**Arm-end motor unit for crop-spraying drones**

**Who needs it and why**
- Builders of agricultural multirotors, who fit four or six units to an aircraft.
- They want one self-contained unit per arm: motor, speed controller and position light, mounted on the arm's end.

**Ratings**
- Supply: 12 lithium cells, 44.4 V nominal, 50.4 V full.
- 100 rpm/V; 4,440 rpm unloaded at 44.4 V.
- Rated input 2,200 W, rated torque 4.4 N m; 5.7 N m for three minutes.
- Greatest thrust 160 N; 7 kg of take-off mass per unit in hover.
- Units turning either way must come from the same tools.

**Size and mass**
- At most 160 mm along the arm, 105 mm wide and 95 mm high, without propeller.
- At most 950 g with its leads.

**Must fit**
- Carbon arm tube, 35 mm outside; roll is set when fitting.
- Two-blade 30 inch propeller: 10 mm centre hole, four M4 screws on a 23 mm circle.
- Spray nozzle underneath: M3 screws on a 16 mm square, or two 28.4 mm apart.
- Aircraft harness: XT120(2+4) connector, reached through the arm, 600 mm from the unit.

**Environment**
- Spray chemicals, dust and daily hose-down; electronics to IP55.
- Frost down to -20 °C.
- No resonance at the propeller's blade rate.
- The light shows red or green downward, and its colour can be changed without opening the unit.

**Volume and cost**
- 15,000 units a year.
- A middle-priced working product: cost matters, but a failure in flight costs more.

**Shop and suppliers**
- We assemble, wind, balance and test in house and have general machining. Regular suppliers cover sheet metal, plastics, rubber, castings, forgings, extrusions, sintered parts, magnets, circuit boards, heat treatment and finishing.

The designer's answer:

**What the propeller asks of the unit**

- Current: 100 rpm/V means 60/(2π × 100) = 0.0955 N m/A. So 4.4 N m takes 46 A, which at 48 V is 2,200 W, and 5.7 N m takes 60 A.
- Tilt: I let the lift act a tenth of the blade radius off centre: 160 N × 38 mm = 6.1 N m.
- Blade rate: 2 × 4,440/60 = 148 Hz; full cells would allow 2 × 5,040/60 = 168 Hz.

**Getting the torque inside 95 mm of height**

1. *Direct drive with the rotor outside.* A gearbox would add seals and wear among dust and chemicals. An inner rotor in the same 92 mm drum, inside a 2 mm wall and the stator's 11 mm, would have its air gap at 33 mm radius instead of 41.7 mm. It would need (41.7/33)² = 1.6 times the stack, 28 mm against 17.6 mm, and the unit would grow from 84.6 to 95 mm, with no height to spare. An outer rotor also presses its magnets against their steel ring as it spins.

2. *42 poles on 36 teeth.* Many poles split the flux, so the steel ring and the stator's yoke are only 1.7 mm thick. With 14 poles both would need about three times that. The price is 21 × 74 rev/s = 1,554 Hz in the iron, so the stack is 88 sheets of 0.2 mm NO20. The air gap is 0.6 mm.

3. *Six turns a tooth.* At 1.6 T, a 2.6 mm tooth 17.6 mm high with 95 % iron carries 70 µWb. Twelve coils in series, 72 turns, with a winding factor of 0.933, give 70 µWb × 2π × 1,554 × 72 × 0.933 = 46 V at 4,440 rpm, or about 97 rpm/V. Five turns would give 116. The phases are joined in delta.

4. *An open motor.* At 60 A and 39 milliohm the winding makes 140 W. In three minutes that would heat 105 g of copper and about 180 g of iron by some 200 K with no cooling. So air enters under the stator carrier, rises past the coils and is flung out by the rotor cap's six spokes under a shield. The spokes are straight and radial, so they work in both directions. Stack, coils and magnets are coated, and a notch drains the base.

**Carrying lift without loading the winding**

5. *Separate paths for torque and lift.* Torque runs from magnets to ring, cap and propeller screws. Lift runs from cap to shaft head, retainer, lower bearing and the carrier's step, then through four M4 screws into the housing.

6. *Two sealed 6902 bearings, 24 mm apart.* Tilt loads each with 6.1/0.024 = 254 N. The lower one also carries 160 N of lift and 75 N from a wave spring. Together that counts as 0.6 × 254 + 0.5 × 235 = 270 N, about an eighth of its static rating of some 2.2 kN. For fatigue, 0.56 × 254 + 1.45 × 235 = 483 N against a dynamic 4.36 kN gives some 2,760 h at 4,440 rpm. The upper one slides on that spring, which takes up tolerances. The lower seat's 0.02 mm of interference is gone after about 60 K of warming, because aluminium grows faster than steel, so it also gets retaining compound.

7. *Steel ring shrunk on an aluminium cap.* Interference is 0.045 to 0.115 mm. Cooling to -20 °C takes 11.6e-6 × 88.6 × 40 = 0.041 mm, so it stays tight. Heat tightens it.

**Where the controller goes**

8. *Under the motor.* The round board is 85.6 mm across, about 5,300 mm² after its notches. Laid beside the motor, within 105 mm of width less two 4 mm walls, it would take about 55 mm: 92 + 55 + 42 for the clamp is 189 mm, over the 160 allowed. Underneath, it shares the motor's diameter.

9. *Heat goes down into the cover.* A 2 mm silicone pad, squeezed to 1.5 mm, lies between board and heat sink. Over 664 mm² of contact at 5 W/m K that is 0.45 K/W. Grooves on the cover's outside add surface.

10. *Soldered power joints.* Screwed lugs are easier to undo but can loosen under vibration at 60 A. Five tinned brass terminals have 3 mm pins soldered in the board and potted.

11. *Sealing.* A 1.5 mm O-ring in a 1.15 mm groove is squeezed by 23 %. Two silicone grommets, bonded seals under the motor screws and a bonded lens close the rest; a breather evens out pressure.

**Holding a carbon tube**

12. *A slit clamp in one piece with the housing.* A separate clamp cap would be another casting to machine and match. The bore is 35.05 mm and 42 mm deep, the slit 2.5 mm wide and 39 mm deep. Four M3 screws at 0.6 N m give about 1,000 N each. With friction of 0.15 they resist 2 × 4,000 × 0.15 × 0.0175 = 21 N m of roll, less what bending the jaws takes, against 6.1 N m. That loss must still be worked out for the smallest 35 h8 tube, with 0.089 mm of play, and the slip torque measured. The arm's axis crosses the rotor's, so centred lift causes no roll.

**Making 15,000 a year**

- Housing and cover: die cast A380, then machined, tumbled and powder coated. The foundry X-rays every housing's neck before machining. Milled from solid, the housing alone would start as a 1.4 kg block, while both finished parts weigh about 240 g. Side slides form the outer wall without draft; the room's core needs 2°.
- Cap, carrier and propeller plate: 6061-T6, turned, then milled or drilled, anodised. Bearing seats are cut in one chucking.
- Rotor ring: S355 tube, turned, zinc plated, painted outside.
- Shaft: 420 stainless, turned, hardened, ground. Retainer: 303, turned. Spacer: 6061-T6, turned.
- Laminations and shield: stamped. Thermal pad: die cut.
- Coils: enamelled copper, wound on the teeth. Circuit boards: FR4, etched, reflowed and coated.
- Lens: injection-moulded PC. Grommets: moulded silicone.
- Terminals: brass C360; the phase ones turned, the supply ones sawn and milled.
- Bought: magnets, bearings, spring, O-rings, seals, breather, plug, tie, dowel and screws.

**Leads and light**

- Two 12 AWG leads and a shielded signal cable leave through the neck grommet, where a tie grips them. They run 600 mm through the arm to the plug; they are drawn cut short.
- The light board has red and green lamps behind one lens. It must be opal to pass both; the model still has it in red. A magnet held outside switches the colour through a Hall switch.

**Order of assembly**

1. Bond, coat and wind the stack; varnish and bake.
2. Shrink the ring on the cap, glue in the magnets, press in the shaft, screw on the shield, balance with putty in two planes.
3. Press in the lower bearing, bond on the stator, fit deck grommet and phase terminals.
4. Add spacer, spring, O-ring, upper bearing and rotor; lock the retainer; set the dowel.
5. Fit breather, supply leads and neck grommet to the housing, then plug and tie; screw the motor down from inside.
6. Screw in the board, solder and pot the pins, plug in the signal cable.
7. Plug in the light and close the cover with its lens, light board, pad and O-ring.
8. Fit propeller plate and clamp screws; run on a thrust stand.

Four M2 screws open the cover. To take out board or motor, the pins must be unsoldered.

**Check against the brief**

- Size: met, 144 × 95.2 × 84.6 mm against 160 × 105 × 95 mm.
- Mass: missed. Rotor 303 g and fixed parts 726 g make 1,029 g before the leads, 8 % over; 1.2 m of 12 AWG copper adds 35 g, so it is at least 12 % over. It went into copper and a stiffer housing, and I see no cheap way back: can your aircraft carry some 140 g more a unit, insulation and signal cable included?
- Supply of 44.4 to 50.4 V: met, with 100 V transistors and 63 V capacitors.
- 100 rpm/V and 4,440 rpm: about 97 rpm/V worked out, so 4,307 rpm, 3 % short; to be tested. If the test agrees, the stack must lose three of its 88 sheets: 97 × 88/85 = 100 rpm/V.
- 2,200 W, 4.4 N m, 5.7 N m for three minutes: to be tested. I estimate 130 to 155 °C in the winding after the peak, with class 200 wire. The transistors' losses and temperature must still be worked out.
- 160 N and 7 kg in hover: bearing loads are low; thrust to be tested with the propeller.
- Either direction: met; the fan's spokes are straight, and the controller sets the direction.
- Tube: open. Roll is free until the clamp is tightened, but the tube must be ground to 35 h8, since the bore is only 0.05 mm larger. Can you supply such tubes, or must I widen the bore?
- Propeller, nozzle and connector: met, with a 9.96 mm pilot and M4 threads on 23 mm, M3 threads on a 16 mm square and 28.4 mm apart, and an XT120(2+4) on 600 mm leads. The M4x12 screws hold the propeller plate alone; a propeller brings screws longer by its hub's thickness.
- IP55, chemicals and dust: to be tested.
- -20 °C: the ring stays tight, by only 0.004 mm at the worst fit, backed by retaining compound. The upper bearing's seat shrinks by 0.013 mm against the bearing, so with 0.01 mm of play it would grip. It is therefore bored to 28 F7, with at least 0.02 mm of play, which leaves 0.007 mm but is looser when warm; its sliding is to be tested, as are the seals.
- Blade rate: to be tested. I estimate the first nodding mode at 160 to 215 Hz on a rigid arm, a thin margin at the low end; at the 168 Hz of full cells there would be none. The controller therefore holds the speed to 4,440 rpm at most, and the thrust stand must show 160 N below the limit. A real arm and the looser upper bearing seat can lower the mode, so it must be measured with both, propeller fitted, before the limit is fixed.
- Red or green light: provided, once the lens is opal; visibility to be tested.
- Volume: processes suit 15,000 a year. Cost: not costed; it must be before tools are ordered.

A trade-off I accept: soldered pins make repair slow. Still open: the plug's 60 A continuous rating equals the peak current. Its heating inside the arm must be measured over the three minutes; if it runs too hot, we must agree on a larger plug.

Two weak spots I don't accept, since either could bring an aircraft down:
- The winding has no temperature sensor, so the controller sums current over time and can't notice inlets clogged with dust. A thermistor must go on the coils, wired through the deck grommet; so far this is missed. I still have to work out its place among the coils' ends, a way for its wires past the links between coils, a sealed hole for them in the grommet, and an input on the board.
- The neck's root and the heat sink freeze last in the die and may hold pores. Every neck is therefore X-rayed, which makes the housing dearer; fatigue tests must still set the limit for pores.

To the buyer: the model that follows has no thermistor on the coils yet. The thermistor, the neck's limit for pores, the upper bearing's sliding, the clamp's grip, the transistors' temperature, the plug's heating and the final speed limit must be settled before I release the unit; the mass and the tube wait for your answer.

design.py (build123d, millimetres) builds the pieces and their assembly, and ends with product, the parts list, where each made piece names the folder of its shop programs. Its other words: bodies: what moves as one, the first standing still; joins: how the copies of a body hold; joints: a tree, each at 0 in the pose drawn; flexible: thin and springy; cables: drawn only; order: each copy with the way it comes from, and how far; show: about six seconds of the product at work; stands: false if it is held, hung or bolted down; mounted: what a wall, door or bench holds; part_of: the larger machine; in_place: wound, tied or threaded where it sits; carries: the load of its use; yearly: how many are made in a year; spec: the ratings, loads, sizes and flows of such a product; drives: what moves each axis; tools: tool points with their payload; tolerances: datums, sizes and fits that matter, by piece. Part 1 of 2:

FILE: design.py
"""Arm-end propulsion unit of an agricultural multirotor: 36-slot, 42-pole outrunner (100 rpm/V, 12 cells) on a controller housing with tube clamp."""

from math import cos, radians, sin, sqrt, tan

from build123d import *


UP = (Align.CENTER, Align.CENTER, Align.MIN)
DOWN = (Align.CENTER, Align.CENTER, Align.MAX)
LEAD_IN = 0.4
FIT = 0.04  # play of a turned pilot, off the shaft
MILLED_FIT = 0.15  # and of a milled or moulded one
PRESS = 0.04  # interference of a press fit, on the shaft
SHRINK_FIT = 0.08  # interference of the rotor ring, which goes on warm
GLUE = 0.05  # bond line
DRAFT, CAST_FILLET = 3, 0.8  # die castings: on the barrel's end, the clamp's window, the lobes, the grooves and the light's window
ROOM_DRAFT, STOCK = 2, 0.4  # draft of the housing's deep core, and what machining takes off a cast face

# Housing, die cast; side slides form its outer wall, which therefore has no draft. Its origin is where the arm's axis crosses the rotor's
LENGTH, DRUM_D, HEIGHT = 144, 95.2, 84.6
HOUSING_H, NECK_W, BLEND_R, FLANGE_T = 22, 40, 36, 2.7
ARM_D, ARM_PLAY = 35, 0.05
ARM_DEPTH = 42
BARREL_D, BARREL_X, BARREL_CHAMFER, BARREL_FILLET = 39, 50.2, 2, 2.5
SLIT_W, SLIT_DEPTH = 2.5, 39
WINDOW_X, WINDOW_W, WINDOW_L = 75, 10, 29
LUG_END, LUG_PITCH, LUG_Y, LUG_R, LUG_FILLET = 11, 16, 22, 3, 3.2
EAR_Z, EAR_RELIEF_D = 7.5, 8
WALL, DECK_T, ROOM_FILLET, RIB_T, RIB_FILLET = 4, 2.5, 4.5, 2.4, 2
REBATE_D, REBATE_H, COVER_KEY_R, COVER_KEY_X = 93.2, 2.7, 2.5, 44.8
COVER_PCD = 87
COVER_BOSS_R, COVER_THREAD, BOARD_PCD, BOARD_BOSS_R, BOARD_THREAD = 4.8, 6.6, 68, 2.8, 6
WEB_X, WEB_Y = 27, 17  # two webs lead the motor's tilting moment into the neck
BRIDGE_PITCH, BLADE_L, END_RIB_Y = 25, 8, 38  # they back the board against the thermal pad
PILOT_H, PILOT_BORE = 1.5, 24
FOOT_PCD, DOWEL_D, DOWEL_L, DOWEL_R, DOWEL_ANGLE, DOWEL_POCKET = 52, 3, 6, 18.5, 135, 1.5  # a blade backs the dowel's pocket
SEAL_SEAT_D = 7.5  # spot faces for the motor screws' seals, flush with the ceiling
PHASE_X, PHASE_PITCH, DECK_SLOT_L, DECK_SLOT_W, DECK_SLOT_R = -36, 9, 27, 9, 3.2
NECK_HOLE_W, NECK_HOLE_H = 27, 12
BREATHER_X, BREATHER_HOLE_D, BREATHER_D, BREATHER_T = 22.5, 2, 8, 0.3

DRUM_R, HALF_H, BARREL_R = DRUM_D / 2, HOUSING_H / 2, BARREL_D / 2
MOUTH_X = LENGTH - DRUM_R
ARM_FLOOR_X = MOUTH_X - ARM_DEPTH
ROOM_R = DRUM_R - WALL
BLEND_Y = NECK_W / 2 + BLEND_R
BLEND_X = sqrt((DRUM_R + BLEND_R) ** 2 - BLEND_Y**2)
LUGS = [(MOUTH_X - LUG_END - k * LUG_PITCH, side * LUG_Y) for k in (0, 1) for side in (1, -1)]
PHASES = [(PHASE_X, k * PHASE_PITCH) for k in (1, 0, -1)]

# Cover, die cast; its origin is the middle of the outer face
COVER_T, COVER_CHAMFER, SPOTFACE_D, SPOTFACE_H = 2, 1, 4.4, 0.6  # the spot faces have the diameter of DIN 974-1 for M2
SPIGOT_H, SPIGOT_CHAMFER, SEAM, POCKET_DEPTH, POCKET_WALL, POCKET_R = REBATE_H, 0.3, 0.1, 1.7, 0.8, 2  # it seats on the housing's ledge, not on the rim
GLAND_R, GLAND_W, GLAND_DEPTH, GLAND_SWING, GLAND_FILLET = 44.7, 2, 1.15, 3.6, 5  # the gasket's groove, which swings inside the screws
RING_R, RING_PITCH, RING_W, RING_DEPTH, RING_FILLET, RINGS = 29, 3, 2, 1.5, 0.2, 4
LOBE_D, LOBE_BORE, LOBE_GAP, LOBE_H, LOBE_CORNER, LOBE_FILLET = 34, 17.4, 10, 3.5, 1.5, 1
NOZZLE_SQUARE, NOZZLE_SPAN = 16, 28.4
NOZZLE_THREAD, BACKING_D, BACKING_H = 5, 6, 0.9
LIGHT_X, LIGHT_L, LIGHT_W = -35, 31, 7.5
SINK_X, SINK_L, SINK_W, SINK_CORNER, SINK_SLOT_L, SINK_SLOT_W = -13.5, 72, 15, 4.2, 64, 3.5  # the slot cores it out
LAMP_POCKET_L, SHELF_X, POST_X, POST_SPAN, POST_THREAD = 35, -27, -32.5, 39, 2.8
NOZZLE_HOLES = [(x * NOZZLE_SQUARE / 2, y * NOZZLE_SQUARE / 2) for x in (1, -1) for y in (1, -1)] + [(x * NOZZLE_SPAN / 2, 0) for x in (1, -1)]
POSTS = [(POST_X, side * POST_SPAN / 2) for side in (1, -1)]
COVER_H = COVER_T + SPIGOT_H
PLATE_T = COVER_H - POCKET_DEPTH

# Lens, seals, terminals and boards
LENS_SUNK, LENS_WALL, LENS_RIM, LENS_DRAFT = 0.4, 1.2, 1.2, 1
GASKET_CORD = 1.5  # squeezed by 23 %
PAD_T, PAD_SQUEEZE, PAD_RIM, PAD_SUNK = 2, 0.5, 1, 0.5
GROMMET_GRIP, GROMMET_LIP, GROMMET_LIP_T, GROMMET_NOSE, GROMMET_TAPER = 0.3, 1.5, 2, 1.2, 25
NECK_BAND_GRIP, NECK_BAND_L = 1.2, 3  # the neck grommet's sealing band under its lip, squeezed by 18 % over the leads
LEAD_GRIP = 0.9  # a grommet's hole, as a share of its lead
SEAL_D, SEAL_LIP_D, SEAL_T = 7, 4, 1  # bonded seal M4, its lip closed on the screw
LINER_L, LINER_W, LINER_H, PHASE_D = 25, 7, 4.6, 3.2  # the deck grommet's neck, which lines the carrier's floor
COLLAR_W, COLLAR_H, COLLAR_X, TIE_X, TIE_W, TIE_T = 22, 11, 36.5, 39.1, 2.5, 1
TERMINAL_W, PHASE_TERMINAL_L, SUPPLY_TERMINAL_L, PIN_D, PIN_L, CUP_D, CUP_DEPTH = 5, 14, 11, 3, 3, 2.7, 4
PHASE_POCKET, SUPPLY_POCKET = 4.8, 3  # how deep the terminals sit in their grommets
SUPPLY_D, SUPPLY_X, SUPPLY_Y, SIGNAL_D, SIGNAL_DROP = 4.6, 31, 6, 2.6, 3
BOARD_PLAY, BOARD_T, BOARD_RISE, TERMINAL_HOLE_D = 0.8, 1.6, 6.7, 3.2
BOARD_NOTCH_X, BOARD_NOTCH_W, BOARD_SLOT_X, BOARD_SLOT_W, BOARD_CORNER = 35.5, 26, 28, 3.2, 1
LIGHT_BOARD_L, LIGHT_BOARD_W, LIGHT_BOARD_T, LIGHT_BOARD_X, LIGHT_BOARD_CORNER, LIGHT_HOLE_D = 45, 15.5, 0.8, -30.75, 6, 2.2
PLUG_W, PLUG_H, PLUG_KEY, PLUG_L, PLUG_GAP = 25, 11, 2.5, 21, 2  # XT120(2+4), with its keying chamfer
SUPPLIES = [(SUPPLY_X, side * SUPPLY_Y) for side in (1, -1)]
NECK_LEADS = [(SUPPLY_Y, 0, SUPPLY_D), (-SUPPLY_Y, 0, SUPPLY_D), (0, -SIGNAL_DROP, SIGNAL_D)]

# Motor; heights run from the deck
MOTOR_D, MOTOR_H = 92, 43
RIB_H, GROOVE_W, GROOVE_DEPTH = 1.5, 1.2, 0.8
BAND_H = 3 * RIB_H + 2 * GROOVE_W
INLET_H, RUNNING_GAP, RING_H = 1.6, 1, 22.3
NOTCH_W, NOTCH_H, NOTCH_X = 15, 7, -41.5
SLOTS, POLES, SHAFT_D = 36, 42, 15
STATOR_D, STATOR_BORE, YOKE_T, SHEET_T, SHEETS = 83.4, 61.4, 1.7, 0.2, 88
TOOTH_W, TOOTH_L, SLOT_MOUTH, SLOT_CORNER = 2.6, 8.4, 1.8, 0.2
KEY_D, KEY_DEPTH = 4, 0.8
WIRE_D, TURNS, TURN_PITCH, COIL_TAIL = 1.2, 6, 1.25, 3.2  # 43 % slot fill, 39 milliohm between terminals, 96 rpm/V cold and 99 warm
SLOT_LINER = 0.15  # epoxy coat on the slots and the ends of the stack
MAGNET_W, MAGNET_T, MAGNET_H, RING_T = 5, 2, 18, 1.7
BEARING_D, BEARING_W, BEARING_RACE_D, BEARING_SEAL_D, SEAL_SUNK = 28, 7, 19.2, 25, 0.3  # 6902-2RS
LOWER_SEAT_D, UPPER_SEAT_D = BEARING_D - 0.02, BEARING_D + 0.02  # N7, the lower ring is pressed; F7, the upper one slides on its spring, in frost too
LOWER_BEARING_Z, BEARING_SPAN, STEP_D, TUBE_D = 4.5, 24, 25, 33
SPRING_D, SPRING_BORE, SPRING_T, SPRING_GAP, SPRING_PRESS, SPRING_WAVES = 27.6, 22.6, 0.4, 0.9, 0.15, 3
CREEP_CORD, CREEP_GROOVE_D, CREEP_GROOVE_W = 1, 29.6, 1.3  # an O-ring keeps the sliding ring from creeping
SEAT_WALL, LEDGE_W, FLOOR_T, RIM_T, SPOKE_W, SPOKE_H, SPOKE_FILLET = 1.8, 1, 2, 2.5, 8, 11.5, 4.2
FOOT_D, INLET_D, DOWEL_DEPTH = 62, 73, 4.8
VENT_R, VENT_W, VENT_ARC, VENTS = 38, 9, 20, 8
SPACER_D, GUIDE_D, GUIDE_W, RELIEF_D, RELIEF_H = 18.5, 24.4, 2, 35, 1
RETAINER_T, SHAFT_SHORT, SHAFT_THREAD = 3.8, 0.5, 14.5
HUB_D, PROP_PILOT_D, PROP_PCD, PROP_PLATE_T = 32, 10, 23, 3
HEAD_D, HEAD_H, HEAD_SEAT, PILOT_FILLET = 17, 1.5, 2.3, 0.8
CAP_SPIGOT_H, COMB_H, COMB_GAP, VANES, VANE_W, VANE_D, VANE_FILLET = 2.3, 2, 5.2, 6, 4, 80, 4.2
SHIELD_D, SHIELD_BORE, SHIELD_T, SHIELD_PCD = 82, 32.3, 1, 66
PUTTY_L, PUTTY_H, PUTTY_T = 20, 1.5, 1  # the balancing machine gives each rotor's amount and angle

MOTOR_R = MOTOR_D / 2
RING_Z = INLET_H + BAND_H + RUNNING_GAP
RING_BORE = MOTOR_D - 2 * RING_T
MAGNET_BORE = RING_BORE - 2 * MAGNET_T
STACK_H = SHEETS * SHEET_T
MAGNET_Z = RING_Z + RING_H - CAP_SPIGOT_H - MAGNET_H
STACK_Z = MAGNET_Z + (MAGNET_H - STACK_H) / 2
TOOTH_X = STATOR_BORE / 2 + YOKE_T
KEY_X = STATOR_BORE / 2 + KEY_D / 2 - KEY_DEPTH
COIL_Y = TOOTH_W / 2 + SLOT_LINER + WIRE_D / 2
COIL_LEGS = [(TOOTH_X + SLOT_LINER + WIRE_D / 2 + k * TURN_PITCH / 2, COIL_Y * (-1) ** k) for k in range(2 * TURNS)]
UPPER_BEARING_Z = LOWER_BEARING_Z + BEARING_SPAN
TUBE_H = UPPER_BEARING_Z + BEARING_W
SPACER_L = BEARING_SPAN - BEARING_W

# Heights in the product
ARM_Z = BARREL_R
RIM_Z, DECK_Z = ARM_Z - HALF_H, ARM_Z + HALF_H
CEILING_Z = DECK_Z - DECK_T
COVER_Z = RIM_Z - COVER_T
BOARD_Z = RIM_Z + BOARD_RISE
BOARD_TOP = BOARD_Z + BOARD_T
NECK_Z = BOARD_TOP + TERMINAL_W / 2
LIGHT_BOARD_Z = COVER_Z + COVER_H
SINK_H = BOARD_Z - (PAD_T - PAD_SQUEEZE) - COVER_Z
CAP_Z = DECK_Z + RING_Z + RING_H
SHIELD_Z = DECK_Z + MOTOR_H - SHIELD_T
PROP_Z = HEIGHT - 4 - PROP_PLATE_T  # under the plate and its M4 heads
SHAFT_Z = DECK_Z + LOWER_BEARING_Z + SHAFT_SHORT

# Rotor cap, from the face that the ring stops on; shaft, from its lower end
CAP_CEILING = DECK_Z + TUBE_H - CAP_Z
VANE_TOP, HUB_TOP = SHIELD_Z - CAP_Z, PROP_Z - CAP_Z
SHAFT_SEAT_Z, SHAFT_HEAD_Z, SHAFT_L = CAP_Z + CAP_CEILING - SHAFT_Z, PROP_Z - HEAD_SEAT - SHAFT_Z, HEIGHT - SHAFT_Z

# Screws and nominal size: head across, head high, key across flats
HEADS = {"ISO4762": {2: (3.8, 2, 1.5), 4: (7, 4, 3)}, "ISO7380": {2.5: (4.7, 1.4, 1.5), 3: (5.7, 1.65, 2)}, "ISO7045": {2: (4, 1.6, 0)}, "ISO10642": {6: (13.44, 3.72, 4)}}
CLEAR = {2: 2.4, 2.5: 2.7, 3: 3.4, 4: 4.5, 6: 6.6}


def polar(r, angle):
    return r * cos(radians(angle)), r * sin(radians(angle))


def bolt_circle(pcd, count=4, start=45):
    return [polar(pcd / 2, start + k * 360 / count) for k in range(count)]


def turned(outline):
    """The section (radius, height) of a round piece."""
    with BuildSketch(Plane.XZ) as section:
        Polygon(*outline, align=None)
    return section.sketch


def grooved_band(z):
    """The outside of a band with two grooves, upward from z."""
    outline = [(MOTOR_R, z)]
    for k in range(2):
        low = z + RIB_H + k * (RIB_H + GROOVE_W)
        outline += [(MOTOR_R, low), (MOTOR_R - GROOVE_DEPTH, low), (MOTOR_R - GROOVE_DEPTH, low + GROOVE_W), (MOTOR_R, low + GROOVE_W)]
    return outline + [(MOTOR_R, z + BAND_H)]


def on_circle(vertices, r):
    return [v for v in vertices if abs(sqrt(v.X**2 + v.Y**2) - r) < 1e-3]


def corners(plan):
    """The vertices at which a sketch's outline turns sharply."""
    found = []
    for v in plan.vertices():
        ways = [e.tangent_at(end) for e in plan.edges() for end in (0, 1) if (e.position_at(end) - Vector(v)).length < 1e-5]
        if len(ways) == 2 and abs(ways[0].dot(ways[1])) < 0.999:
            found.append(v)
    return found


def drafted(plan, z, height, angle):
    """A plan at z, extruded by height (downward if negative); it narrows by angle on its way, or widens if that is negative."""
    with BuildPart() as prisms:
        for face in plan.faces():
            with BuildPart() as prism:
                extrude(Pos(0, 0, z) * face, height, dir=(0, 0, 1))
                draft(prism.faces().filter_by(Plane.XY, reverse=True), Plane((0, 0, z), z_dir=(0, 0, height)), angle)
    return prisms.part


def housing_plan(blended=True):
    with BuildSketch() as plan:
        Circle(DRUM_R)
        Rectangle(MOUTH_X, NECK_W, align=(Align.MIN, Align.CENTER))
        if blended:
            fillet(on_circle(corners(plan), DRUM_R), BLEND_R)
        with Locations(*LUGS):
            Circle(LUG_R)
        fillet([v for v in corners(plan) if BLEND_X < v.X < MOUTH_X - 1], LUG_FILLET)
    return plan.sketch


def room_plan(inset=0):
    """The electronics room below the board, with the bosses of the cover's screws."""
    with BuildSketch() as plan:
        Circle(ROOM_R - inset)
        with Locations(*bolt_circle(COVER_PCD)):
            Circle(COVER_BOSS_R + inset, mode=Mode.SUBTRACT)
        fillet(corners(plan), ROOM_FILLET - inset)
    return plan.sketch


def upper_room_plan():
    """The room above the board: its screws' bosses, which run out to the wall, the two webs, and four backings in the row of transistors."""
    with BuildSketch() as centres:  # where the middle of a corner's radius can lie
        add(room_plan(RIB_FILLET))
        with PolarLocations(DRUM_R, 4, 45):
            SlotCenterToCenter(DRUM_D - BOARD_PCD, 2 * (BOARD_BOSS_R + RIB_FILLET), mode=Mode.SUBTRACT)
        for side in (1, -1):
            boss, knee, neck = Vector(*polar(BOARD_PCD / 2, side * 45)), Vector(WEB_X, side * WEB_Y), Vector(DRUM_R, side * WEB_Y)
            for a, b in ((boss, knee), (knee, neck)):
                SlotCenterPoint((a + b) / 2, b, RIB_T + 2 * RIB_FILLET, mode=Mode.SUBTRACT)
            with Locations((SINK_X, side * DRUM_R)):
                SlotCenterToCenter(2 * (DRUM_R - END_RIB_Y), RIB_T + 2 * RIB_FILLET, rotation=90, mode=Mode.SUBTRACT)
    with BuildSketch() as plan:
        for cell in centres.faces():
            offset(cell, RIB_FILLET, mode=Mode.ADD)
        with Locations((SINK_X, 0)), GridLocations(0, BRIDGE_PITCH, 1, 2):
            SlotOverall(BLADE_L, RIB_T, mode=Mode.SUBTRACT)
    return plan.sketch


def spigot_plan(play=0):
    """The cover's spigot and the housing's rebate; a key on the arm's side lets the cover in one way only."""
    with BuildSketch() as plan:
        Circle(REBATE_D / 2 - play)
        with Locations((COVER_KEY_X, 0)):
            Circle(COVER_KEY_R + MILLED_FIT / 2 - play)
    return plan.sketch


def deck_slot_plan(grow=0):
    with BuildSketch() as plan:
        RectangleRounded(DECK_SLOT_W + 2 * grow, DECK_SLOT_L + 2 * grow, DECK_SLOT_R + grow)
    return plan.sketch


def housing_skin():
    """The casting's outside: drum, neck and barrel."""
    with BuildPart() as skin:
        extrude(housing_plan(), HALF_H, both=True)
        # the neck's sides are pocketed between two flanges
        for side in (1, -1):
            with BuildSketch(Plane.XZ.offset(-side * BLEND_Y)):
                reach = HALF_H - FLANGE_T
                Polygon((BLEND_X + BLEND_R - 1, reach + 1), (BLEND_X + BLEND_R - 1, -reach - 1), (BLEND_X + BLEND_R + reach, 0), align=None)
            revolve(axis=Axis((BLEND_X, side * BLEND_Y, 0), (0, 0, 1)), mode=Mode.SUBTRACT)
        extrude(housing_plan(blended=False), HALF_H, both=True)
        # clamp barrel
        with BuildSketch():
            foot, top = (BARREL_X + (r - HALF_H) * tan(radians(DRAFT)) for r in (0, BARREL_R - BARREL_CHAMFER))
            Polygon((foot, 0), (MOUTH_X, 0), (MOUTH_X, BARREL_R), (top + BARREL_CHAMFER, BARREL_R), (top, BARREL_R - BARREL_CHAMFER), align=None)
        revolve(axis=Axis.X)
        roots = [e for e in skin.edges() if all(abs(abs(e.position_at(t).Z) - HALF_H) < 1e-4 and abs(e.position_at(t).Y) < BARREL_R - 3 for t in (0, 0.5, 1)) and BARREL_X - 0.1 < e.center().X < MOUTH_X - 1]
        fillet(roots, BARREL_FILLET)
    return skin.part


def room_core():
    """The electronics room as the die's core forms it, from the rim up to the deck."""
    board_top, ceiling = BOARD_TOP - ARM_Z, CEILING_Z - ARM_Z
    with BuildPart() as core:
        add(drafted(upper_room_plan(), board_top, ceiling - board_top, ROOM_DRAFT))
        fillet(core.edges().group_by(Axis.Z)[-1], CAST_FILLET)
        add(drafted(room_plan(), board_top, -HALF_H - board_top, -ROOM_DRAFT))
    return core.part


def window_core():
    """The window in the clamp's underside, up to the slit."""
    with BuildSketch() as plan:
        with Locations((WINDOW_X, 0)):
            SlotOverall(WINDOW_L, WINDOW_W, rotation=90)
    with BuildPart() as core:
        add(drafted(plan.sketch, -HALF_H, HALF_H - BARREL_R - 1, -DRAFT))
        add(drafted(plan.sketch, -HALF_H, HALF_H - SLIT_W, DRAFT))
    return core.part


def make_housing():
    with BuildPart() as housing:
        add(housing_skin())
        add(room_core(), mode=Mode.SUBTRACT)
        add(window_core(), mode=Mode.SUBTRACT)
        # clamp: bore and slit
        with BuildSketch():
            r = (ARM_D + ARM_PLAY) / 2
            Polygon((ARM_FLOOR_X, 0), (MOUTH_X, 0), (MOUTH_X, r + LEAD_IN), (MOUTH_X - LEAD_IN, r), (ARM_FLOOR_X, r), align=None)
        revolve(axis=Axis.X, mode=Mode.SUBTRACT)
        with Locations((MOUTH_X, 0, 0)):
            Box(SLIT_DEPTH, 2 * (LUG_Y + LUG_R + 1), SLIT_W, align=(Align.MAX, Align.CENTER, Align.CENTER), mode=Mode.SUBTRACT)
        # the ears are cut down for the heads of the clamp screws
        with BuildSketch(Plane.XY.offset(EAR_Z)):
            with Locations(*[(x, y / LUG_Y * (NECK_W / 2 + LUG_R)) for x, y in LUGS]):
                Rectangle(LUG_PITCH - 2, 2 * LUG_R)
            with Locations(*LUGS):
                Circle(EAR_RELIEF_D / 2)
        extrude(amount=HALF_H - EAR_Z, mode=Mode.SUBTRACT)
        with Locations(*[(x, y, 0) for x, y in LUGS]):
            Cylinder(CLEAR[3] / 2, HALF_H, align=UP, mode=Mode.SUBTRACT)
            Cylinder(3 / 2, HALF_H, align=DOWN, mode=Mode.SUBTRACT)
        # rebate for the cover, threads, and the hole for the neck grommet
        extrude(Pos(0, 0, -HALF_H) * spigot_plan(), REBATE_H, mode=Mode.SUBTRACT)
        r = REBATE_D / 2
        revolve(turned([(0, -HALF_H), (r + LEAD_IN, -HALF_H), (r, LEAD_IN - HALF_H), (0, LEAD_IN - HALF_H)]), Axis.Z, mode=Mode.SUBTRACT)
        with Locations(*[(x, y, -HALF_H) for x, y in bolt_circle(COVER_PCD)]):
            Cylinder(2 / 2, REBATE_H + COVER_THREAD, align=UP, mode=Mode.SUBTRACT)
        with Locations(*[(x, y, BOARD_TOP - ARM_Z) for x, y in bolt_circle(BOARD_PCD)]):
            Cylinder(2.5 / 2, BOARD_THREAD, align=UP, mode=Mode.SUBTRACT)
        with BuildSketch(Plane.YZ.offset(ARM_FLOOR_X)):
            with Locations((0, NECK_Z - ARM_Z)):
                SlotOverall(NECK_HOLE_W, NECK_HOLE_H)
        extrude(amount=TIE_X - ARM_FLOOR_X, mode=Mode.SUBTRACT)
        # deck: pilot, motor screws, breather, dowel and the slot for the phase terminals
        r, top = (BEARING_D - MILLED_FIT) / 2, HALF_H + PILOT_H
        revolve(turned([(PILOT_BORE / 2 - LEAD_IN, HALF_H), (r, HALF_H), (r, top - LEAD_IN), (r - LEAD_IN, top), (PILOT_BORE / 2, top)]), Axis.Z)
        with BuildSketch(Plane.XY.offset(HALF_H)):
            with Locations(*bolt_circle(FOOT_PCD)):
                Circle(CLEAR[4] / 2)
            with Locations((BREATHER_X, 0)):
                Circle(BREATHER_HOLE_D / 2)
            with Locations((PHASE_X, 0)):
                add(deck_slot_plan())
        extrude(amount=-DECK_T, mode=Mode.SUBTRACT)
        with Locations((*polar(DOWEL_R, DOWEL_ANGLE), HALF_H)):
            Cylinder((DOWEL_D + 0.2) / 2, DOWEL_POCKET, align=DOWN, mode=Mode.SUBTRACT)
    return housing.part


def lobe_plan():
    with BuildSketch() as plan:
        Circle(LOBE_D / 2)
        Circle(LOBE_BORE / 2, mode=Mode.SUBTRACT)
        Rectangle(LOBE_GAP, LOBE_D + 2, mode=Mode.SUBTRACT)
        fillet(corners(plan), LOBE_CORNER)
    return plan.sketch


def sink_plan(inset=0):
    with BuildSketch() as plan:
        with Locations((SINK_X, 0)):
            RectangleRounded(SINK_W - 2 * inset, SINK_L - 2 * inset, SINK_CORNER - inset)
    return plan.sketch


def gland_plan(grow=0):
    """What the middle of the gasket's groove encloses."""
    with BuildSketch() as plan:
        Circle(GLAND_R + grow)
        with Locations(*bolt_circle(COVER_PCD)):
            Circle(GLAND_SWING - grow, mode=Mode.SUBTRACT)
        fillet(corners(plan), GLAND_FILLET + grow)
    return plan.sketch


def pocket_plan():
    """The hollow inside the gasket; two shelves carry the light board."""
    with BuildSketch() as plan:
        add(gland_plan(-GLAND_W / 2 - POCKET_WALL))
        for side, edge in ((1, Align.MIN), (-1, Align.MAX)):
            with Locations((SHELF_X, side * LAMP_POCKET_L / 2)):
                Rectangle(DRUM_R, DRUM_R, align=(Align.MAX, edge), mode=Mode.SUBTRACT)
        fillet(corners(plan), POCKET_R)
    return plan.sketch


def light_plan():
    with BuildSketch() as plan:
        with Locations((LIGHT_X, 0)):
            SlotOverall(LIGHT_L, LIGHT_W, rotation=90)
    return plan.sketch


def sink_core():
    """The slot along the heat sink, which keeps the casting's walls even; its floor backs a nozzle thread."""
    with BuildSketch() as plan:
        with Locations((SINK_X, 0)):
            SlotOverall(SINK_SLOT_L, SINK_SLOT_W, rotation=90)
    with BuildPart() as core:
        add(drafted(plan.sketch, SINK_H + PAD_SUNK, PLATE_T + BACKING_H - SINK_H - PAD_SUNK, DRAFT))
        fillet(core.edges().group_by(Axis.Z)[0], CAST_FILLET)
    return core.part


def cover_body():
    """The cover before it is drilled and the gasket's groove is cut."""
    with BuildPart() as cover:
        revolve(turned([(0, 0), (DRUM_R - COVER_CHAMFER, 0), (DRUM_R, COVER_CHAMFER), (DRUM_R, COVER_T - SEAM), (0, COVER_T - SEAM)]), Axis.Z)
        extrude(Pos(0, 0, COVER_H) * spigot_plan(MILLED_FIT / 2), COVER_T - SEAM - COVER_H)
        # nozzle boss
        add(drafted(lobe_plan(), 0, -LOBE_H, DRAFT))
        fillet([e for e in cover.edges().filter_by_position(Axis.Z, 0, 0) if e.bounding_box().size.X < LOBE_D], LOBE_FILLET)
        # cooling grooves
        with BuildSketch(Plane.XZ) as grooves:
            with Locations(*[(RING_R - k * RING_PITCH, 0) for k in range(RINGS)]):
                Trapezoid(RING_W, RING_DEPTH, 90 - DRAFT, align=(Align.CENTER, Align.MIN))
            fillet(grooves.vertices().group_by(Axis.Y)[-1], RING_FILLET)
        revolve(axis=Axis.Z, mode=Mode.SUBTRACT)
        # inside: an even plate with the heat sink under the transistors, and bosses behind the nozzle threads that the sink doesn't back
        add(drafted(pocket_plan(), COVER_H, -POCKET_DEPTH, DRAFT), mode=Mode.SUBTRACT)
        add(drafted(sink_plan(), SINK_H + PAD_SUNK, PLATE_T - SINK_H - PAD_SUNK, -DRAFT))
        with Locations(*[(x, y, PLATE_T) for x, y in NOZZLE_HOLES if x > 0]):
            Cone(BACKING_D / 2, BACKING_D / 2 - BACKING_H * tan(radians(DRAFT)), BACKING_H, align=UP)
        fillet(cover.edges().filter_by_position(Axis.Z, PLATE_T - 0.01, PLATE_T + 0.01), CAST_FILLET)
        add(sink_core(), mode=Mode.SUBTRACT)
        # window for the lens, which widens inward
        add(drafted(light_plan(), 0, PLATE_T, -DRAFT), mode=Mode.SUBTRACT)
    return cover.part


def make_cover():
    with BuildPart() as cover:
        add(cover_body())
        chamfer(cover.faces().filter_by(Plane.XY).filter_by_position(Axis.Z, COVER_H - 0.01, COVER_H + 0.01)[0].outer_wire().edges(), SPIGOT_CHAMFER)
        # groove for the gasket, seat of the thermal pad
        with BuildSketch(Plane.XY.offset(COVER_H)):
            add(gland_plan(GLAND_W / 2))
            add(gland_plan(-GLAND_W / 2), mode=Mode.SUBTRACT)
        extrude(amount=-GLAND_DEPTH, mode=Mode.SUBTRACT)
        extrude(Pos(0, 0, SINK_H) * sink_plan(PAD_RIM), PAD_SUNK, mode=Mode.SUBTRACT)
        with Locations(*[(x, y, COVER_H) for x, y in POSTS]):
            Cylinder(2 / 2, POST_THREAD, align=DOWN, mode=Mode.SUBTRACT)
        with Locations(*[(x, y, -LOBE_H) for x, y in NOZZLE_HOLES]):
            Cylinder(3 / 2, NOZZLE_THREAD, align=UP, mode=Mode.SUBTRACT)
        with Locations(*bolt_circle(COVER_PCD)):
            Cylinder(SPOTFACE_D / 2, SPOTFACE_H, align=UP, mode=Mode.SUBTRACT)
            Cylinder(CLEAR[2] / 2, COVER_H, align=UP, mode=Mode.SUBTRACT)
    return cover.part


def make_lens():
    """Origin: the middle of the face that lies on the cover's inside."""
    depth = PLATE_T - LENS_SUNK
    length, width = LIGHT_L - 2 * MILLED_FIT, LIGHT_W - 2 * MILLED_FIT
    with BuildPart() as lens:
        with BuildSketch():
            SlotOverall(length + 2 * LENS_RIM, width + 2 * LENS_RIM, rotation=90)
        extrude(amount=LENS_WALL, taper=LENS_DRAFT)
        with BuildSketch():
            SlotOverall(length, width, rotation=90)
        extrude(amount=-depth, taper=LENS_DRAFT)
        with BuildSketch(Plane.XY.offset(LENS_WALL)):
            SlotOverall(length - 2 * LENS_WALL, width - 2 * LENS_WALL, rotation=90)
        extrude(amount=-depth, taper=LENS_DRAFT, mode=Mode.SUBTRACT)
        fillet(lens.edges().group_by(Axis.Z)[1], LENS_WALL / 3)
        fillet(lens.faces().filter_by(Plane.XY).filter_by_position(Axis.Z, 0, 0)[0].inner_wires()[0].edges(), LENS_WALL / 3)
    return lens.part


def make_gasket():
    """An O-ring as it lies in its groove; origin in the plane of the cord's middle."""
    path = gland_plan().face().outer_wire()
    with BuildPart() as gasket:
        with BuildSketch(Plane(path @ 0, z_dir=path % 0)):
            Circle(GASKET_CORD / 2)
        sweep(path=path)
    return gasket.part


def make_thermal_pad():
    with BuildPart() as pad:
        extrude(Pos(-SINK_X, 0) * sink_plan(PAD_RIM + 0.1), PAD_T)
    return pad.part


def make_deck_grommet():
    """Origin: the middle of the face that lies on the deck. The carrier's floor squeezes the lip."""
    foot = BOARD_TOP + PHASE_TERMINAL_L - PHASE_POCKET - DECK_Z
    with BuildPart() as grommet:
        extrude(deck_slot_plan(GROMMET_LIP), GROMMET_LIP_T)
        with BuildSketch():
            SlotOverall(LINER_L + GROMMET_GRIP, LINER_W + GROMMET_GRIP, rotation=90)
        extrude(amount=LINER_H)
        extrude(deck_slot_plan(GROMMET_GRIP / 2), foot)
        for end in (0, -1):
            chamfer(grommet.edges().group_by(Axis.Z)[end], GROMMET_NOSE / 2)
        with BuildSketch(Plane.XY.offset(foot)), GridLocations(0, PHASE_PITCH, 1, 3):
            Circle((TERMINAL_W - GROMMET_GRIP) / 2)
        extrude(amount=PHASE_POCKET, mode=Mode.SUBTRACT)
        with GridLocations(0, PHASE_PITCH, 1, 3):
            Hole(LEAD_GRIP * PHASE_D / 2)
    return grommet.part


def make_neck_grommet():
    """Origin: the middle of the face that lies on the floor of the arm's bore; z points into the arm, y up."""
    shank, foot = ARM_FLOOR_X - ROOM_R + 0.6, COLLAR_X - ARM_FLOOR_X
    with BuildPart() as grommet:
        with BuildSketch():
            SlotOverall(NECK_HOLE_W + 2 * GROMMET_LIP, NECK_HOLE_H + 2 * GROMMET_LIP)
        extrude(amount=GROMMET_LIP_T)
        with BuildSketch():
            SlotOverall(NECK_HOLE_W + NECK_BAND_GRIP, NECK_HOLE_H + NECK_BAND_GRIP)
        extrude(amount=-NECK_BAND_L)
        extrude(grommet.faces().sort_by(Axis.Z)[0], GROMMET_NOSE, taper=GROMMET_TAPER)
        with BuildSketch():
            SlotOverall(NECK_HOLE_W + GROMMET_GRIP, NECK_HOLE_H + GROMMET_GRIP)
        extrude(amount=-shank)
        extrude(grommet.faces().sort_by(Axis.Z)[0], GROMMET_NOSE, taper=GROMMET_TAPER)
        with BuildSketch():
            SlotOverall(COLLAR_W, COLLAR_H)
        extrude(amount=foot)
        with BuildSketch(Plane.XY.offset(foot)), GridLocations(2 * SUPPLY_Y, 0, 2, 1):
            Rectangle(TERMINAL_W - GROMMET_GRIP, TERMINAL_W - GROMMET_GRIP)
        extrude(amount=SUPPLY_POCKET, mode=Mode.SUBTRACT)
        for across, up, d in NECK_LEADS:
            with Locations((across, up)):
                Hole(LEAD_GRIP * d / 2)
    return grommet.part


def make_phase_terminal():
    """It stands on the board, which its pin passes; two ends of the winding are soldered into the cup."""
    with BuildPart() as terminal:
        Cylinder(TERMINAL_W / 2, PHASE_TERMINAL_L, align=UP)
        Cylinder(PIN_D / 2, PIN_L, align=DOWN)
        for end in (0, -1):
            chamfer(terminal.edges().group_by(Axis.Z)[end], LEAD_IN)
        with Locations((0, 0, PHASE_TERMINAL_L)):
            Hole(CUP_D / 2, CUP_DEPTH)
    return terminal.part


def make_supply_terminal():
    """It lies on the board, which its pin passes; origin at the pin's root, the solder cup toward +x."""
    with BuildPart() as terminal:
        with Locations((-TERMINAL_W / 2, 0)):
            Box(SUPPLY_TERMINAL_L, TERMINAL_W, TERMINAL_W, align=(Align.MIN, Align.CENTER, Align.MIN))
        Cylinder(PIN_D / 2, PIN_L, align=DOWN)
        chamfer(terminal.edges().group_by(Axis.Z)[0], LEAD_IN)
        with Locations(Plane.YZ.offset(SUPPLY_TERMINAL_L - TERMINAL_W / 2)), Locations((0, TERMINAL_W / 2)):
            Hole(CUP_D / 2, CUP_DEPTH)
    return terminal.part


def make_controller_board():
    with BuildPart() as board:
        with BuildSketch() as plan:
            add(room_plan(BOARD_PLAY))
            # notch for the neck grommet, slot for the signal cable
            with Locations((BOARD_NOTCH_X, 0)):
                Rectangle(DRUM_R, BOARD_NOTCH_W, align=(Align.MIN, Align.CENTER), mode=Mode.SUBTRACT)
                SlotOverall(2 * (BOARD_NOTCH_X - BOARD_SLOT_X), BOARD_SLOT_W, mode=Mode.SUBTRACT)
            fillet(corners(plan), BOARD_CORNER)
            with Locations(*bolt_circle(BOARD_PCD)):
                Circle(CLEAR[2.5] / 2, mode=Mode.SUBTRACT)
            with Locations(*PHASES, *SUPPLIES):
                Circle(TERMINAL_HOLE_D / 2, mode=Mode.SUBTRACT)
        extrude(amount=BOARD_T)
    return board.part


def make_light_board():
    """Origin: between the screw holes, on the back."""
    with BuildPart() as board:
        with BuildSketch():
            with Locations((LIGHT_BOARD_X - POST_X, 0)):
                RectangleRounded(LIGHT_BOARD_W, LIGHT_BOARD_L, LIGHT_BOARD_CORNER)
            with GridLocations(0, POST_SPAN, 1, 2):
                Circle(LIGHT_HOLE_D / 2, mode=Mode.SUBTRACT)
        extrude(amount=LIGHT_BOARD_T)
    return board.part


def carrier_window_plan(outside=STATOR_BORE - 2 * SEAT_WALL):
    with BuildSketch() as plan:
        Circle(outside / 2)
        Circle(TUBE_D / 2, mode=Mode.SUBTRACT)
        for angle in (45, -45):
            Rectangle(MOTOR_D, SPOKE_W, rotation=angle, mode=Mode.SUBTRACT)
        fillet(corners(plan), SPOKE_FILLET)
    return plan.sketch


def vent_plan():
    """Vents under the coils; the deck grommet takes the place of one."""
    with BuildSketch() as plan:
        for k in range(1, VENTS):
            SlotArc(CenterArc((0, 0), VENT_R, 180 + k * 360 / VENTS - VENT_ARC / 2, VENT_ARC, mode=Mode.PRIVATE), VENT_W)
    return plan.sketch


def carrier_bore():
    """Both bearing seats, upward from the foot: the lower ring stops on the step, the upper one rides on its spring in an O-ring."""
    lower, upper, step, groove = LOWER_SEAT_D / 2, UPPER_SEAT_D / 2, STEP_D / 2, CREEP_GROOVE_D / 2
    shoulder, spring, low = LOWER_BEARING_Z + BEARING_W, UPPER_BEARING_Z - SPRING_GAP, UPPER_BEARING_Z + (BEARING_W - CREEP_GROOVE_W) / 2
    return [(lower + LEAD_IN, 0), (lower, LEAD_IN), (lower, shoulder), (step, shoulder), (step, spring), (upper, spring),
            (upper, low), (groove, low), (groove, low + CREEP_GROOVE_W), (upper, low + CREEP_GROOVE_W), (upper, TUBE_H - LEAD_IN), (upper + LEAD_IN, TUBE_H)]


def make_carrier():
    seat, ledge = STATOR_BORE / 2 - GLUE, STATOR_BORE / 2 + LEDGE_W
    stack_top, inside = STACK_Z + STACK_H, STATOR_BORE / 2 - SEAT_WALL
    with BuildPart() as carrier:
        revolve(turned([
            (FOOT_D / 2, 0), (FOOT_D / 2, INLET_H), *grooved_band(INLET_H),
            (MOTOR_R - RIM_T, INLET_H + BAND_H), (MOTOR_R - RIM_T, INLET_H + FLOOR_T), (ledge, INLET_H + FLOOR_T), (ledge, STACK_Z),
            (seat, STACK_Z), (seat, stack_top - LEAD_IN), (seat - LEAD_IN, stack_top), (inside, stack_top), (inside, SPOKE_H),
            (TUBE_D / 2, SPOKE_H), (TUBE_D / 2, TUBE_H), *carrier_bore()[::-1]]), Axis.Z)
        extrude(carrier_window_plan(), SPOKE_H, mode=Mode.SUBTRACT)
        # it stands on hub and spokes, and air comes in between them
        extrude(carrier_window_plan(INLET_D), INLET_H, mode=Mode.SUBTRACT)
        extrude(vent_plan(), INLET_H + FLOOR_T, dir=(0, 0, 1), mode=Mode.SUBTRACT)
        with BuildSketch():
            with Locations((PHASE_X, 0)):
                SlotOverall(LINER_L, LINER_W, rotation=90)
        extrude(amount=INLET_H + FLOOR_T, mode=Mode.SUBTRACT)
        # notch that drains the motor
        with BuildSketch():
            with Locations((NOTCH_X, 0)):
                RectangleRounded(MOTOR_R, NOTCH_W, SPOKE_FILLET, align=(Align.MAX, Align.CENTER))
        extrude(amount=NOTCH_H, mode=Mode.SUBTRACT)
        with Locations((KEY_X, 0, STACK_Z)):
            Cylinder(KEY_D / 2, STACK_H, align=UP, mode=Mode.SUBTRACT)
        with Locations(*bolt_circle(FOOT_PCD)):
            Cylinder(4 / 2, SPOKE_H, align=UP, mode=Mode.SUBTRACT)
        with Locations(polar(DOWEL_R, DOWEL_ANGLE)):
            Cylinder((DOWEL_D + 0.1) / 2, DOWEL_DEPTH, align=UP, mode=Mode.SUBTRACT)
    return carrier.part


def slot_outline():
    """Corners of the slot between tooth 0 and tooth 1, running out past the rim."""
    half = 180 / SLOTS
    shoe_x, out = TOOTH_X + TOOTH_L, STATOR_D / 2 + 1.5
    along = lambda x: (x, (x * sin(radians(half)) - SLOT_MOUTH / 2) / cos(radians(half)))
    side = [(TOOTH_X, TOOTH_W / 2), (shoe_x, TOOTH_W / 2), along(shoe_x), along(out)]
    c, s = polar(1, 2 * half)
    return side + [(x * c + y * s, x * s - y * c) for x, y in reversed(side)]


def slot_plan():
    with BuildSketch() as slot:
        Polygon(*slot_outline(), align=None)
        fillet([v for v in slot.vertices() if sqrt(v.X**2 + v.Y**2) < STATOR_D / 2], SLOT_CORNER)
    return slot.sketch


def make_lamination():
    with BuildPart() as lamination:
        with BuildSketch():
            Circle(STATOR_D / 2)
            Circle(STATOR_BORE / 2, mode=Mode.SUBTRACT)
            with Locations((KEY_X, 0)):
                Circle(KEY_D / 2 - 2 * GLUE)
            with PolarLocations(0, SLOTS):
                add(slot_plan(), mode=Mode.SUBTRACT)
        extrude(amount=SHEET_T)
    return lamination.part


def make_stack_coat():
    """Lines the slots and covers both ends of the teeth; the air gap's face and the seat on the carrier are masked."""
    with BuildPart() as coat:
        for grow, inside, mode in ((SLOT_LINER, STATOR_BORE / 2 + LEDGE_W + 0.2, Mode.ADD), (0, STATOR_BORE / 2, Mode.SUBTRACT)):
            with BuildSketch(Plane.XY.offset(-grow)):
                Circle(STATOR_D / 2)
                Circle(inside, mode=Mode.SUBTRACT)
                with PolarLocations(0, SLOTS):
                    add(offset(slot_plan(), -grow, mode=Mode.PRIVATE), mode=Mode.SUBTRACT)
            extrude(amount=STACK_H + 2 * grow, mode=mode)
    return coat.part


def make_coil():
    """Six turns round tooth 0, drawn tight on its coat between yoke and shoe; origin on the rotor's axis, at the foot of the stack."""
    last = len(COIL_LEGS) - 1
    with BuildPart() as coil:
        with BuildLine() as wire:
            for k, (x, y) in enumerate(COIL_LEGS):
                Line((x, y, -COIL_TAIL if k in (0, last) else 0), (x, y, STACK_H))
                if k < last:
                    z, way = (0, -1) if k % 2 else (STACK_H, 1)
                    TangentArc((x, y, z), (*COIL_LEGS[k + 1], z), tangent=(0, 0, way))
        with BuildSketch(Plane((*COIL_LEGS[0], -COIL_TAIL))):
            Circle(WIRE_D / 2)
        sweep(path=wire.wire())
    return coil.part


def make_rotor_ring():
    with BuildPart() as ring:
        r = RING_BORE / 2
        revolve(turned([(r + LEAD_IN, 0), (MOTOR_R, 0), (MOTOR_R, RING_H), (r + LEAD_IN, RING_H), (r, RING_H - LEAD_IN), (r, LEAD_IN)]), Axis.Z)
    return ring.part


def make_magnet():
    with BuildPart() as magnet:
        with BuildSketch():
            Circle(RING_BORE / 2 - GLUE)
            Circle(MAGNET_BORE / 2, mode=Mode.SUBTRACT)
            Rectangle(MOTOR_R, MAGNET_W, align=(Align.MIN, Align.CENTER), mode=Mode.INTERSECT)
        extrude(amount=MAGNET_H)
    return magnet.part


def make_putty(bore):
    """A dab of balancing putty on the wall of a bore; origin on the rotor's axis."""
    with BuildPart() as putty:
        with BuildSketch():
            Circle(bore / 2)
            Circle(bore / 2 - PUTTY_T, mode=Mode.SUBTRACT)
            Rectangle(PUTTY_L, MOTOR_R, align=(Align.CENTER, Align.MIN), mode=Mode.INTERSECT)
        extrude(amount=PUTTY_H)
    return putty.part


def cap_window_plan():
    with BuildSketch() as plan:
        Circle(MAGNET_BORE / 2)
        Circle(HUB_D / 2, mode=Mode.SUBTRACT)
        with PolarLocations(MOTOR_R / 2, VANES):
            Rectangle(MOTOR_R, VANE_W, mode=Mode.SUBTRACT)
        fillet(corners(plan), VANE_FILLET)
    return plan.sketch


def make_rotor_cap():
    spigot, lip, bore, foot = (RING_BORE + SHRINK_FIT) / 2, MAGNET_BORE / 2, SHAFT_D / 2, -CAP_SPIGOT_H - COMB_H
    with BuildPart() as cap:
        revolve(turned([
            (lip, foot), (spigot - LEAD_IN, foot), (spigot, foot + LEAD_IN), (spigot, 0), *grooved_band(0),
            (VANE_D / 2, BAND_H), (VANE_D / 2, VANE_TOP), (HUB_D / 2, VANE_TOP), (HUB_D / 2, HUB_TOP - LEAD_IN), (HUB_D / 2 - LEAD_IN, HUB_TOP),
            (HEAD_D / 2 + 0.1, HUB_TOP), (HEAD_D / 2 + 0.1, HUB_TOP - HEAD_SEAT), (bore + LEAD_IN, HUB_TOP - HEAD_SEAT), (bore, HUB_TOP - HEAD_SEAT - LEAD_IN),
            (bore, CAP_CEILING), (lip, CAP_CEILING)]), Axis.Z)
        # six spokes, which are the vanes of the cooling fan
        extrude(Pos(0, 0, CAP_CEILING) * cap_window_plan(), VANE_TOP - CAP_CEILING, mode=Mode.SUBTRACT)
        # relief over the bearing tube, which leaves a shoulder for the inner ring
        with BuildSketch(Plane.XY.offset(CAP_CEILING)):
            Circle(RELIEF_D / 2)
            Circle(SPACER_D / 2, mode=Mode.SUBTRACT)
        extrude(amount=RELIEF_H, mode=Mode.SUBTRACT)
        # comb that spaces the magnets and seats their ends
        with BuildSketch(Plane.XY.offset(foot)):
            with PolarLocations(lip + 1, POLES):
                Rectangle(5, COMB_GAP)
        extrude(amount=COMB_H, mode=Mode.SUBTRACT)
        with Locations(*bolt_circle(PROP_PCD)):
            Hole(4 / 2)
        with Locations(*[(x, y, VANE_TOP) for x, y in bolt_circle(SHIELD_PCD, VANES, 0)]):
            Cylinder(2 / 2, VANE_TOP - CAP_CEILING, align=DOWN, mode=Mode.SUBTRACT)
    return cap.part


def make_shield():
    with BuildPart() as shield:
        with BuildSketch():
            Circle(SHIELD_D / 2)
            Circle(SHIELD_BORE / 2, mode=Mode.SUBTRACT)
            with Locations(*bolt_circle(SHIELD_PCD, VANES, 0)):
                Circle(CLEAR[2] / 2, mode=Mode.SUBTRACT)
        extrude(amount=SHIELD_T)
    return shield.part


def shaft_outline(stock=0):
    """Journal, press seat, head and the propeller's pilot; stock is what grinding takes off a side."""
    journal, seat, pilot, top = SHAFT_D / 2 + stock, (SHAFT_D + PRESS) / 2 + stock, (PROP_PILOT_D - FIT) / 2, SHAFT_HEAD_Z + HEAD_H
    return [(SHAFT_D / 2 - LEAD_IN, 0), (journal, LEAD_IN + stock), (journal, SHAFT_SEAT_Z), (seat, SHAFT_SEAT_Z + 0.5), (seat, SHAFT_HEAD_Z), (HEAD_D / 2, SHAFT_HEAD_Z),
            (HEAD_D / 2, top), (pilot, top), (pilot, SHAFT_L - 2 * LEAD_IN), (pilot - 2 * LEAD_IN, SHAFT_L)]


def make_shaft():
    with BuildPart() as shaft:
        revolve(turned([(0, 0), *shaft_outline(), (0, SHAFT_L)]), Axis.Z)
        fillet(shaft.edges().filter_by(GeomType.CIRCLE).filter_by_position(Axis.Z, SHAFT_HEAD_Z + 1, SHAFT_HEAD_Z + HEAD_SEAT).sort_by(SortBy.RADIUS)[0], PILOT_FILLET)
        Cylinder(6 / 2, SHAFT_THREAD, align=UP, mode=Mode.SUBTRACT)
    return shaft.part


def spacer_outline():
    """The collar keeps it on the axis until the shaft is through."""
    r, guide, low, high = SPACER_D / 2, GUIDE_D / 2, (SPACER_L - GUIDE_W) / 2, (SPACER_L + GUIDE_W) / 2
    return [(r, 0), (r, low), (guide, low), (guide, high), (r, high), (r, SPACER_L)]


def make_spacer():
    with BuildPart() as spacer:
        r = SHAFT_D / 2 + GLUE
        revolve(turned([(r + LEAD_IN, 0), *spacer_outline(), (r + LEAD_IN, SPACER_L), (r, SPACER_L - LEAD_IN), (r, LEAD_IN)]), Axis.Z)
    return spacer.part


def make_wave_spring():
    """Origin: the middle of its lower seat."""
    rise = (SPRING_GAP - SPRING_T) / 2
    with BuildPart() as spring:
        with BuildLine():
            rims = [Spline([(*polar(d / 2, a), rise + (rise + SPRING_PRESS) * cos(radians(SPRING_WAVES * a))) for a in range(0, 360, 15)], periodic=True) for d in (SPRING_BORE, SPRING_D)]
        extrude(Face.make_surface_from_curves(*rims), SPRING_T, dir=(0, 0, 1))
    return spring.part


def make_o_ring(bore, cord):
    with BuildPart() as ring:
        Torus((bore + cord) / 2, cord / 2)
    return ring.part


def make_breather():
    with BuildPart() as breather:
        Cylinder(BREATHER_D / 2, BREATHER_T, align=UP)
    return breather.part


def make_retainer():
    sink, hole = HEADS["ISO10642"][6][0] / 2, CLEAR[6] / 2
    with BuildPart() as retainer:
        revolve(turned([(sink, 0), (SPACER_D / 2 - LEAD_IN, 0), (SPACER_D / 2, LEAD_IN), (SPACER_D / 2, RETAINER_T), (hole, RETAINER_T), (hole, sink - hole)]), Axis.Z)
    return retainer.part


def make_prop_plate():
    with BuildPart() as plate:
        Cylinder(HUB_D / 2, PROP_PLATE_T, align=UP)
        Hole(PROP_PILOT_D / 2)
        chamfer(plate.edges().filter_by(GeomType.CIRCLE).group_by(Axis.Z)[-1], LEAD_IN)
        with Locations(*bolt_circle(PROP_PCD)):
            Hole(CLEAR[4] / 2)
    return plate.part

def make_ring(bore, outside, width):
    """A bearing's inner ring or a bonded seal."""
    with BuildPart() as ring:
        Cylinder(outside / 2, width, align=UP)
        Hole(bore / 2)
    return ring.part


def make_outer_ring():
    """With the seals, which lie below the rings' faces."""
    half = [(BEARING_RACE_D / 2 + 0.05, SEAL_SUNK), (BEARING_SEAL_D / 2, SEAL_SUNK), (BEARING_SEAL_D / 2, 0), (BEARING_D / 2 - 0.3, 0), (BEARING_D / 2, 0.3)]
    with BuildPart() as ring:
        revolve(turned(half + [(r, BEARING_W - z) for r, z in reversed(half)]), Axis.Z)
    return ring.part


def make_dowel():
    with BuildPart() as dowel:
        Cylinder(DOWEL_D / 2, DOWEL_L, align=UP)
        chamfer(dowel.edges().filter_by(GeomType.CIRCLE), 0.3)
    return dowel.part


def make_screw(standard, d, length):
    across, high, key = HEADS[standard][d]
    r, tip = across / 2, 0.12 * d
    head = {"ISO4762": [(d / 2, 0), (r, 0), (r, 0.9 * high), (0.9 * r, high), (0, high)],
            "ISO7380": [(d / 2, 0), (r, 0), (r, 0.15 * high), (0.91 * r, 0.4 * high), (0.4 * r, high), (0, high)],
            "ISO7045": [(d / 2, 0), (r, 0), (r, 0.45 * high), (0.6 * r, high), (0, high)],
            "ISO10642": [(d / 2, -high), (r, 0), (0, 0)]}[standard]
    with BuildPart() as screw:
        revolve(turned([(0, -length), (d / 2 - tip, -length), (d / 2, tip - length), *head]), Axis.Z)
        with BuildSketch(Plane.XY.offset(head[-1][1])):
            if key:
                RegularPolygon(key / 2, 6, major_radius=False)
            else:
                Rectangle(d, d / 4)
                Rectangle(d / 4, d)
        extrude(amount=-0.55 * high, mode=Mode.SUBTRACT)
    return screw.part


def make_cable_tie():
    bite = GROMMET_GRIP / 2
    with BuildPart() as tie:
        with BuildSketch():
            SlotOverall(COLLAR_W - bite + 2 * TIE_T, COLLAR_H - bite + 2 * TIE_T)
            with Locations((0, -COLLAR_H / 2 - 1.5)):
                RectangleRounded(4, 3.5, 0.5)
            SlotOverall(COLLAR_W - bite, COLLAR_H - bite, mode=Mode.SUBTRACT)
        extrude(amount=TIE_W)
    return tie.part


def plug_plan(inset=0):
    with BuildSketch() as plan:
        Rectangle(PLUG_W - 2 * inset, PLUG_H - 2 * inset)
        chamfer(plan.vertices().group_by(Axis.X)[0], PLUG_KEY)
    return plan.sketch


def make_plug():
    """XT120(2+4), male: two power pins, and four signal pins between them; origin at the back, pins along z."""
    with BuildPart() as plug:
        extrude(plug_plan(), PLUG_L)
        extrude(Pos(0, 0, PLUG_L) * plug_plan(0.8), -PLUG_L / 2, mode=Mode.SUBTRACT)
        with GridLocations(2 * SUPPLY_Y, 0, 2, 1):
            Cylinder(5 / 2, PLUG_L - 0.5, align=UP)
        with GridLocations(2.5, 2 * SIGNAL_DROP, 2, 2):
            Cylinder(1 / 2, PLUG_L - 3, align=UP)
    return plug.part


FLIP = Rot(180, 0, 0)
ALONG_ARM = Plane.YZ.location
PLUG_X = ARM_FLOOR_X + GROMMET_LIP_T + PLUG_GAP
CUP_X = SUPPLY_X + SUPPLY_TERMINAL_L - TERMINAL_W / 2
CUP_Z = BOARD_TOP + PHASE_TERMINAL_L
LINK_Z = DECK_Z + STACK_Z - COIL_TAIL - WIRE_D / 2
SIGNAL_SOCKET, LIGHT_SOCKET, LIGHT_PADS = (20.5, 0), (12, -28), (-27, -14.5)  # both sockets are under the board
LIGHT_CABLE_D, LIGHT_CABLE_WAY = 2, [(-23.4, -29.5), (-20.3, -36.2), (-12, -38.3), (6, -37.3)]  # it passes the heat sink's end

if __name__ == "__main__":
    lamination, coil, magnet = make_lamination(), make_coil(), make_magnet()
    inner_ring, outer_ring = make_ring(SHAFT_D, BEARING_RACE_D, BEARING_W), make_outer_ring()
    cover_screw, clamp_screw, board_screw = make_screw("ISO4762", 2, 10), make_screw("ISO7380", 3, 16), make_screw("ISO7380", 2.5, 6)
    m4_screw, screw_seal = make_screw("ISO4762", 4, 12), make_ring(SEAL_LIP_D, SEAL_D, SEAL_T)
    light_screw, shield_screw = make_screw("ISO7045", 2, 3), make_screw("ISO7045", 2, 4)
    phase_terminal, supply_terminal = make_phase_terminal(), make_supply_terminal()
    bearing_heights = [DECK_Z + LOWER_BEARING_Z, DECK_Z + UPPER_BEARING_Z]
    retainer_z = DECK_Z + LOWER_BEARING_Z - RETAINER_T
    assembly = Compound(children=[
        Pos(0, 0, ARM_Z) * make_housing(),  # Housing-1
        Pos(0, 0, COVER_Z) * make_cover(),  # Cover-1
        Pos(LIGHT_X, 0, COVER_Z + PLATE_T) * make_lens(),  # Lens-1
        Pos(0, 0, COVER_Z + COVER_H - GLAND_DEPTH / 2) * make_gasket(),  # Gasket-1
        *[Pos(x, y, COVER_Z + SPOTFACE_H) * FLIP * cover_screw for x, y in bolt_circle(COVER_PCD)],  # Cover screw
        *[Pos(x, y, ARM_Z + EAR_Z) * clamp_screw for x, y in LUGS],  # Clamp screw
        Pos(0, 0, BOARD_Z) * make_controller_board(),  # Controller board-1
        *[Pos(x, y, BOARD_Z) * FLIP * board_screw for x, y in bolt_circle(BOARD_PCD)],  # Board screw
        *[Pos(x, y, BOARD_TOP) * phase_terminal for x, y in PHASES],  # Phase terminal
        *[Pos(x, y, BOARD_TOP) * supply_terminal for x, y in SUPPLIES],  # Supply terminal
        Pos(SINK_X, 0, COVER_Z + SINK_H) * make_thermal_pad(),  # Thermal pad-1
        Pos(POST_X, 0, LIGHT_BOARD_Z + LIGHT_BOARD_T) * FLIP * make_light_board(),  # Light board-1
        *[Pos(x, y, LIGHT_BOARD_Z + LIGHT_BOARD_T) * light_screw for x, y in POSTS],  # Light screw
        Pos(BREATHER_X, 0, DECK_Z) * make_breather(),  # Breather-1
        Pos(PHASE_X, 0, DECK_Z) * make_deck_grommet(),  # Deck grommet-1
        Pos(ARM_FLOOR_X, 0, NECK_Z) * ALONG_ARM * make_neck_grommet(),  # Neck grommet-1
        Pos(TIE_X, 0, NECK_Z) * ALONG_ARM * make_cable_tie(),  # Cable tie-1
        Pos(PLUG_X, 0, NECK_Z) * ALONG_ARM * make_plug(),  # Plug-1
        Pos(*polar(DOWEL_R, DOWEL_ANGLE), DECK_Z + DOWEL_DEPTH - DOWEL_L) * make_dowel(),  # Dowel-1
        Pos(0, 0, DECK_Z) * make_carrier(),  # Stator carrier-1
        *[Pos(x, y, CEILING_Z - SEAL_T) * screw_seal for x, y in bolt_circle(FOOT_PCD)],  # Screw seal
        *[Pos(x, y, CEILING_Z - SEAL_T) * FLIP * m4_screw for x, y in bolt_circle(FOOT_PCD)],  # Motor screw
        *[Pos(0, 0, DECK_Z + STACK_Z + k * SHEET_T) * lamination for k in range(SHEETS)],  # Lamination
        Pos(0, 0, DECK_Z + STACK_Z) * make_stack_coat(),  # Stack coat-1
        *[Pos(0, 0, DECK_Z + STACK_Z) * Rot(0, 0, k * 360 / SLOTS) * coil for k in range(SLOTS)],  # Coil
        *[Pos(0, 0, z) * outer_ring for z in bearing_heights],  # Bearing outer ring
        *[Pos(0, 0, z) * inner_ring for z in bearing_heights],  # Bearing inner ring
        Pos(0, 0, bearing_heights[1] - SPRING_GAP) * make_wave_spring(),  # Wave spring-1
        Pos(0, 0, bearing_heights[1] + BEARING_W / 2) * make_o_ring(BEARING_D, CREEP_CORD),  # Bearing O-ring-1
        Pos(0, 0, SHAFT_Z) * make_shaft(),  # Shaft-1
        Pos(0, 0, DECK_Z + LOWER_BEARING_Z + BEARING_W) * make_spacer(),  # Spacer-1
        Pos(0, 0, retainer_z) * make_retainer(),  # Retainer-1
        Pos(0, 0, retainer_z) * FLIP * make_screw("ISO10642", 6, 16),  # Retainer screw-1
        Pos(0, 0, CAP_Z) * make_rotor_cap(),  # Rotor cap-1
        Pos(0, 0, DECK_Z + RING_Z) * make_rotor_ring(),  # Rotor ring-1
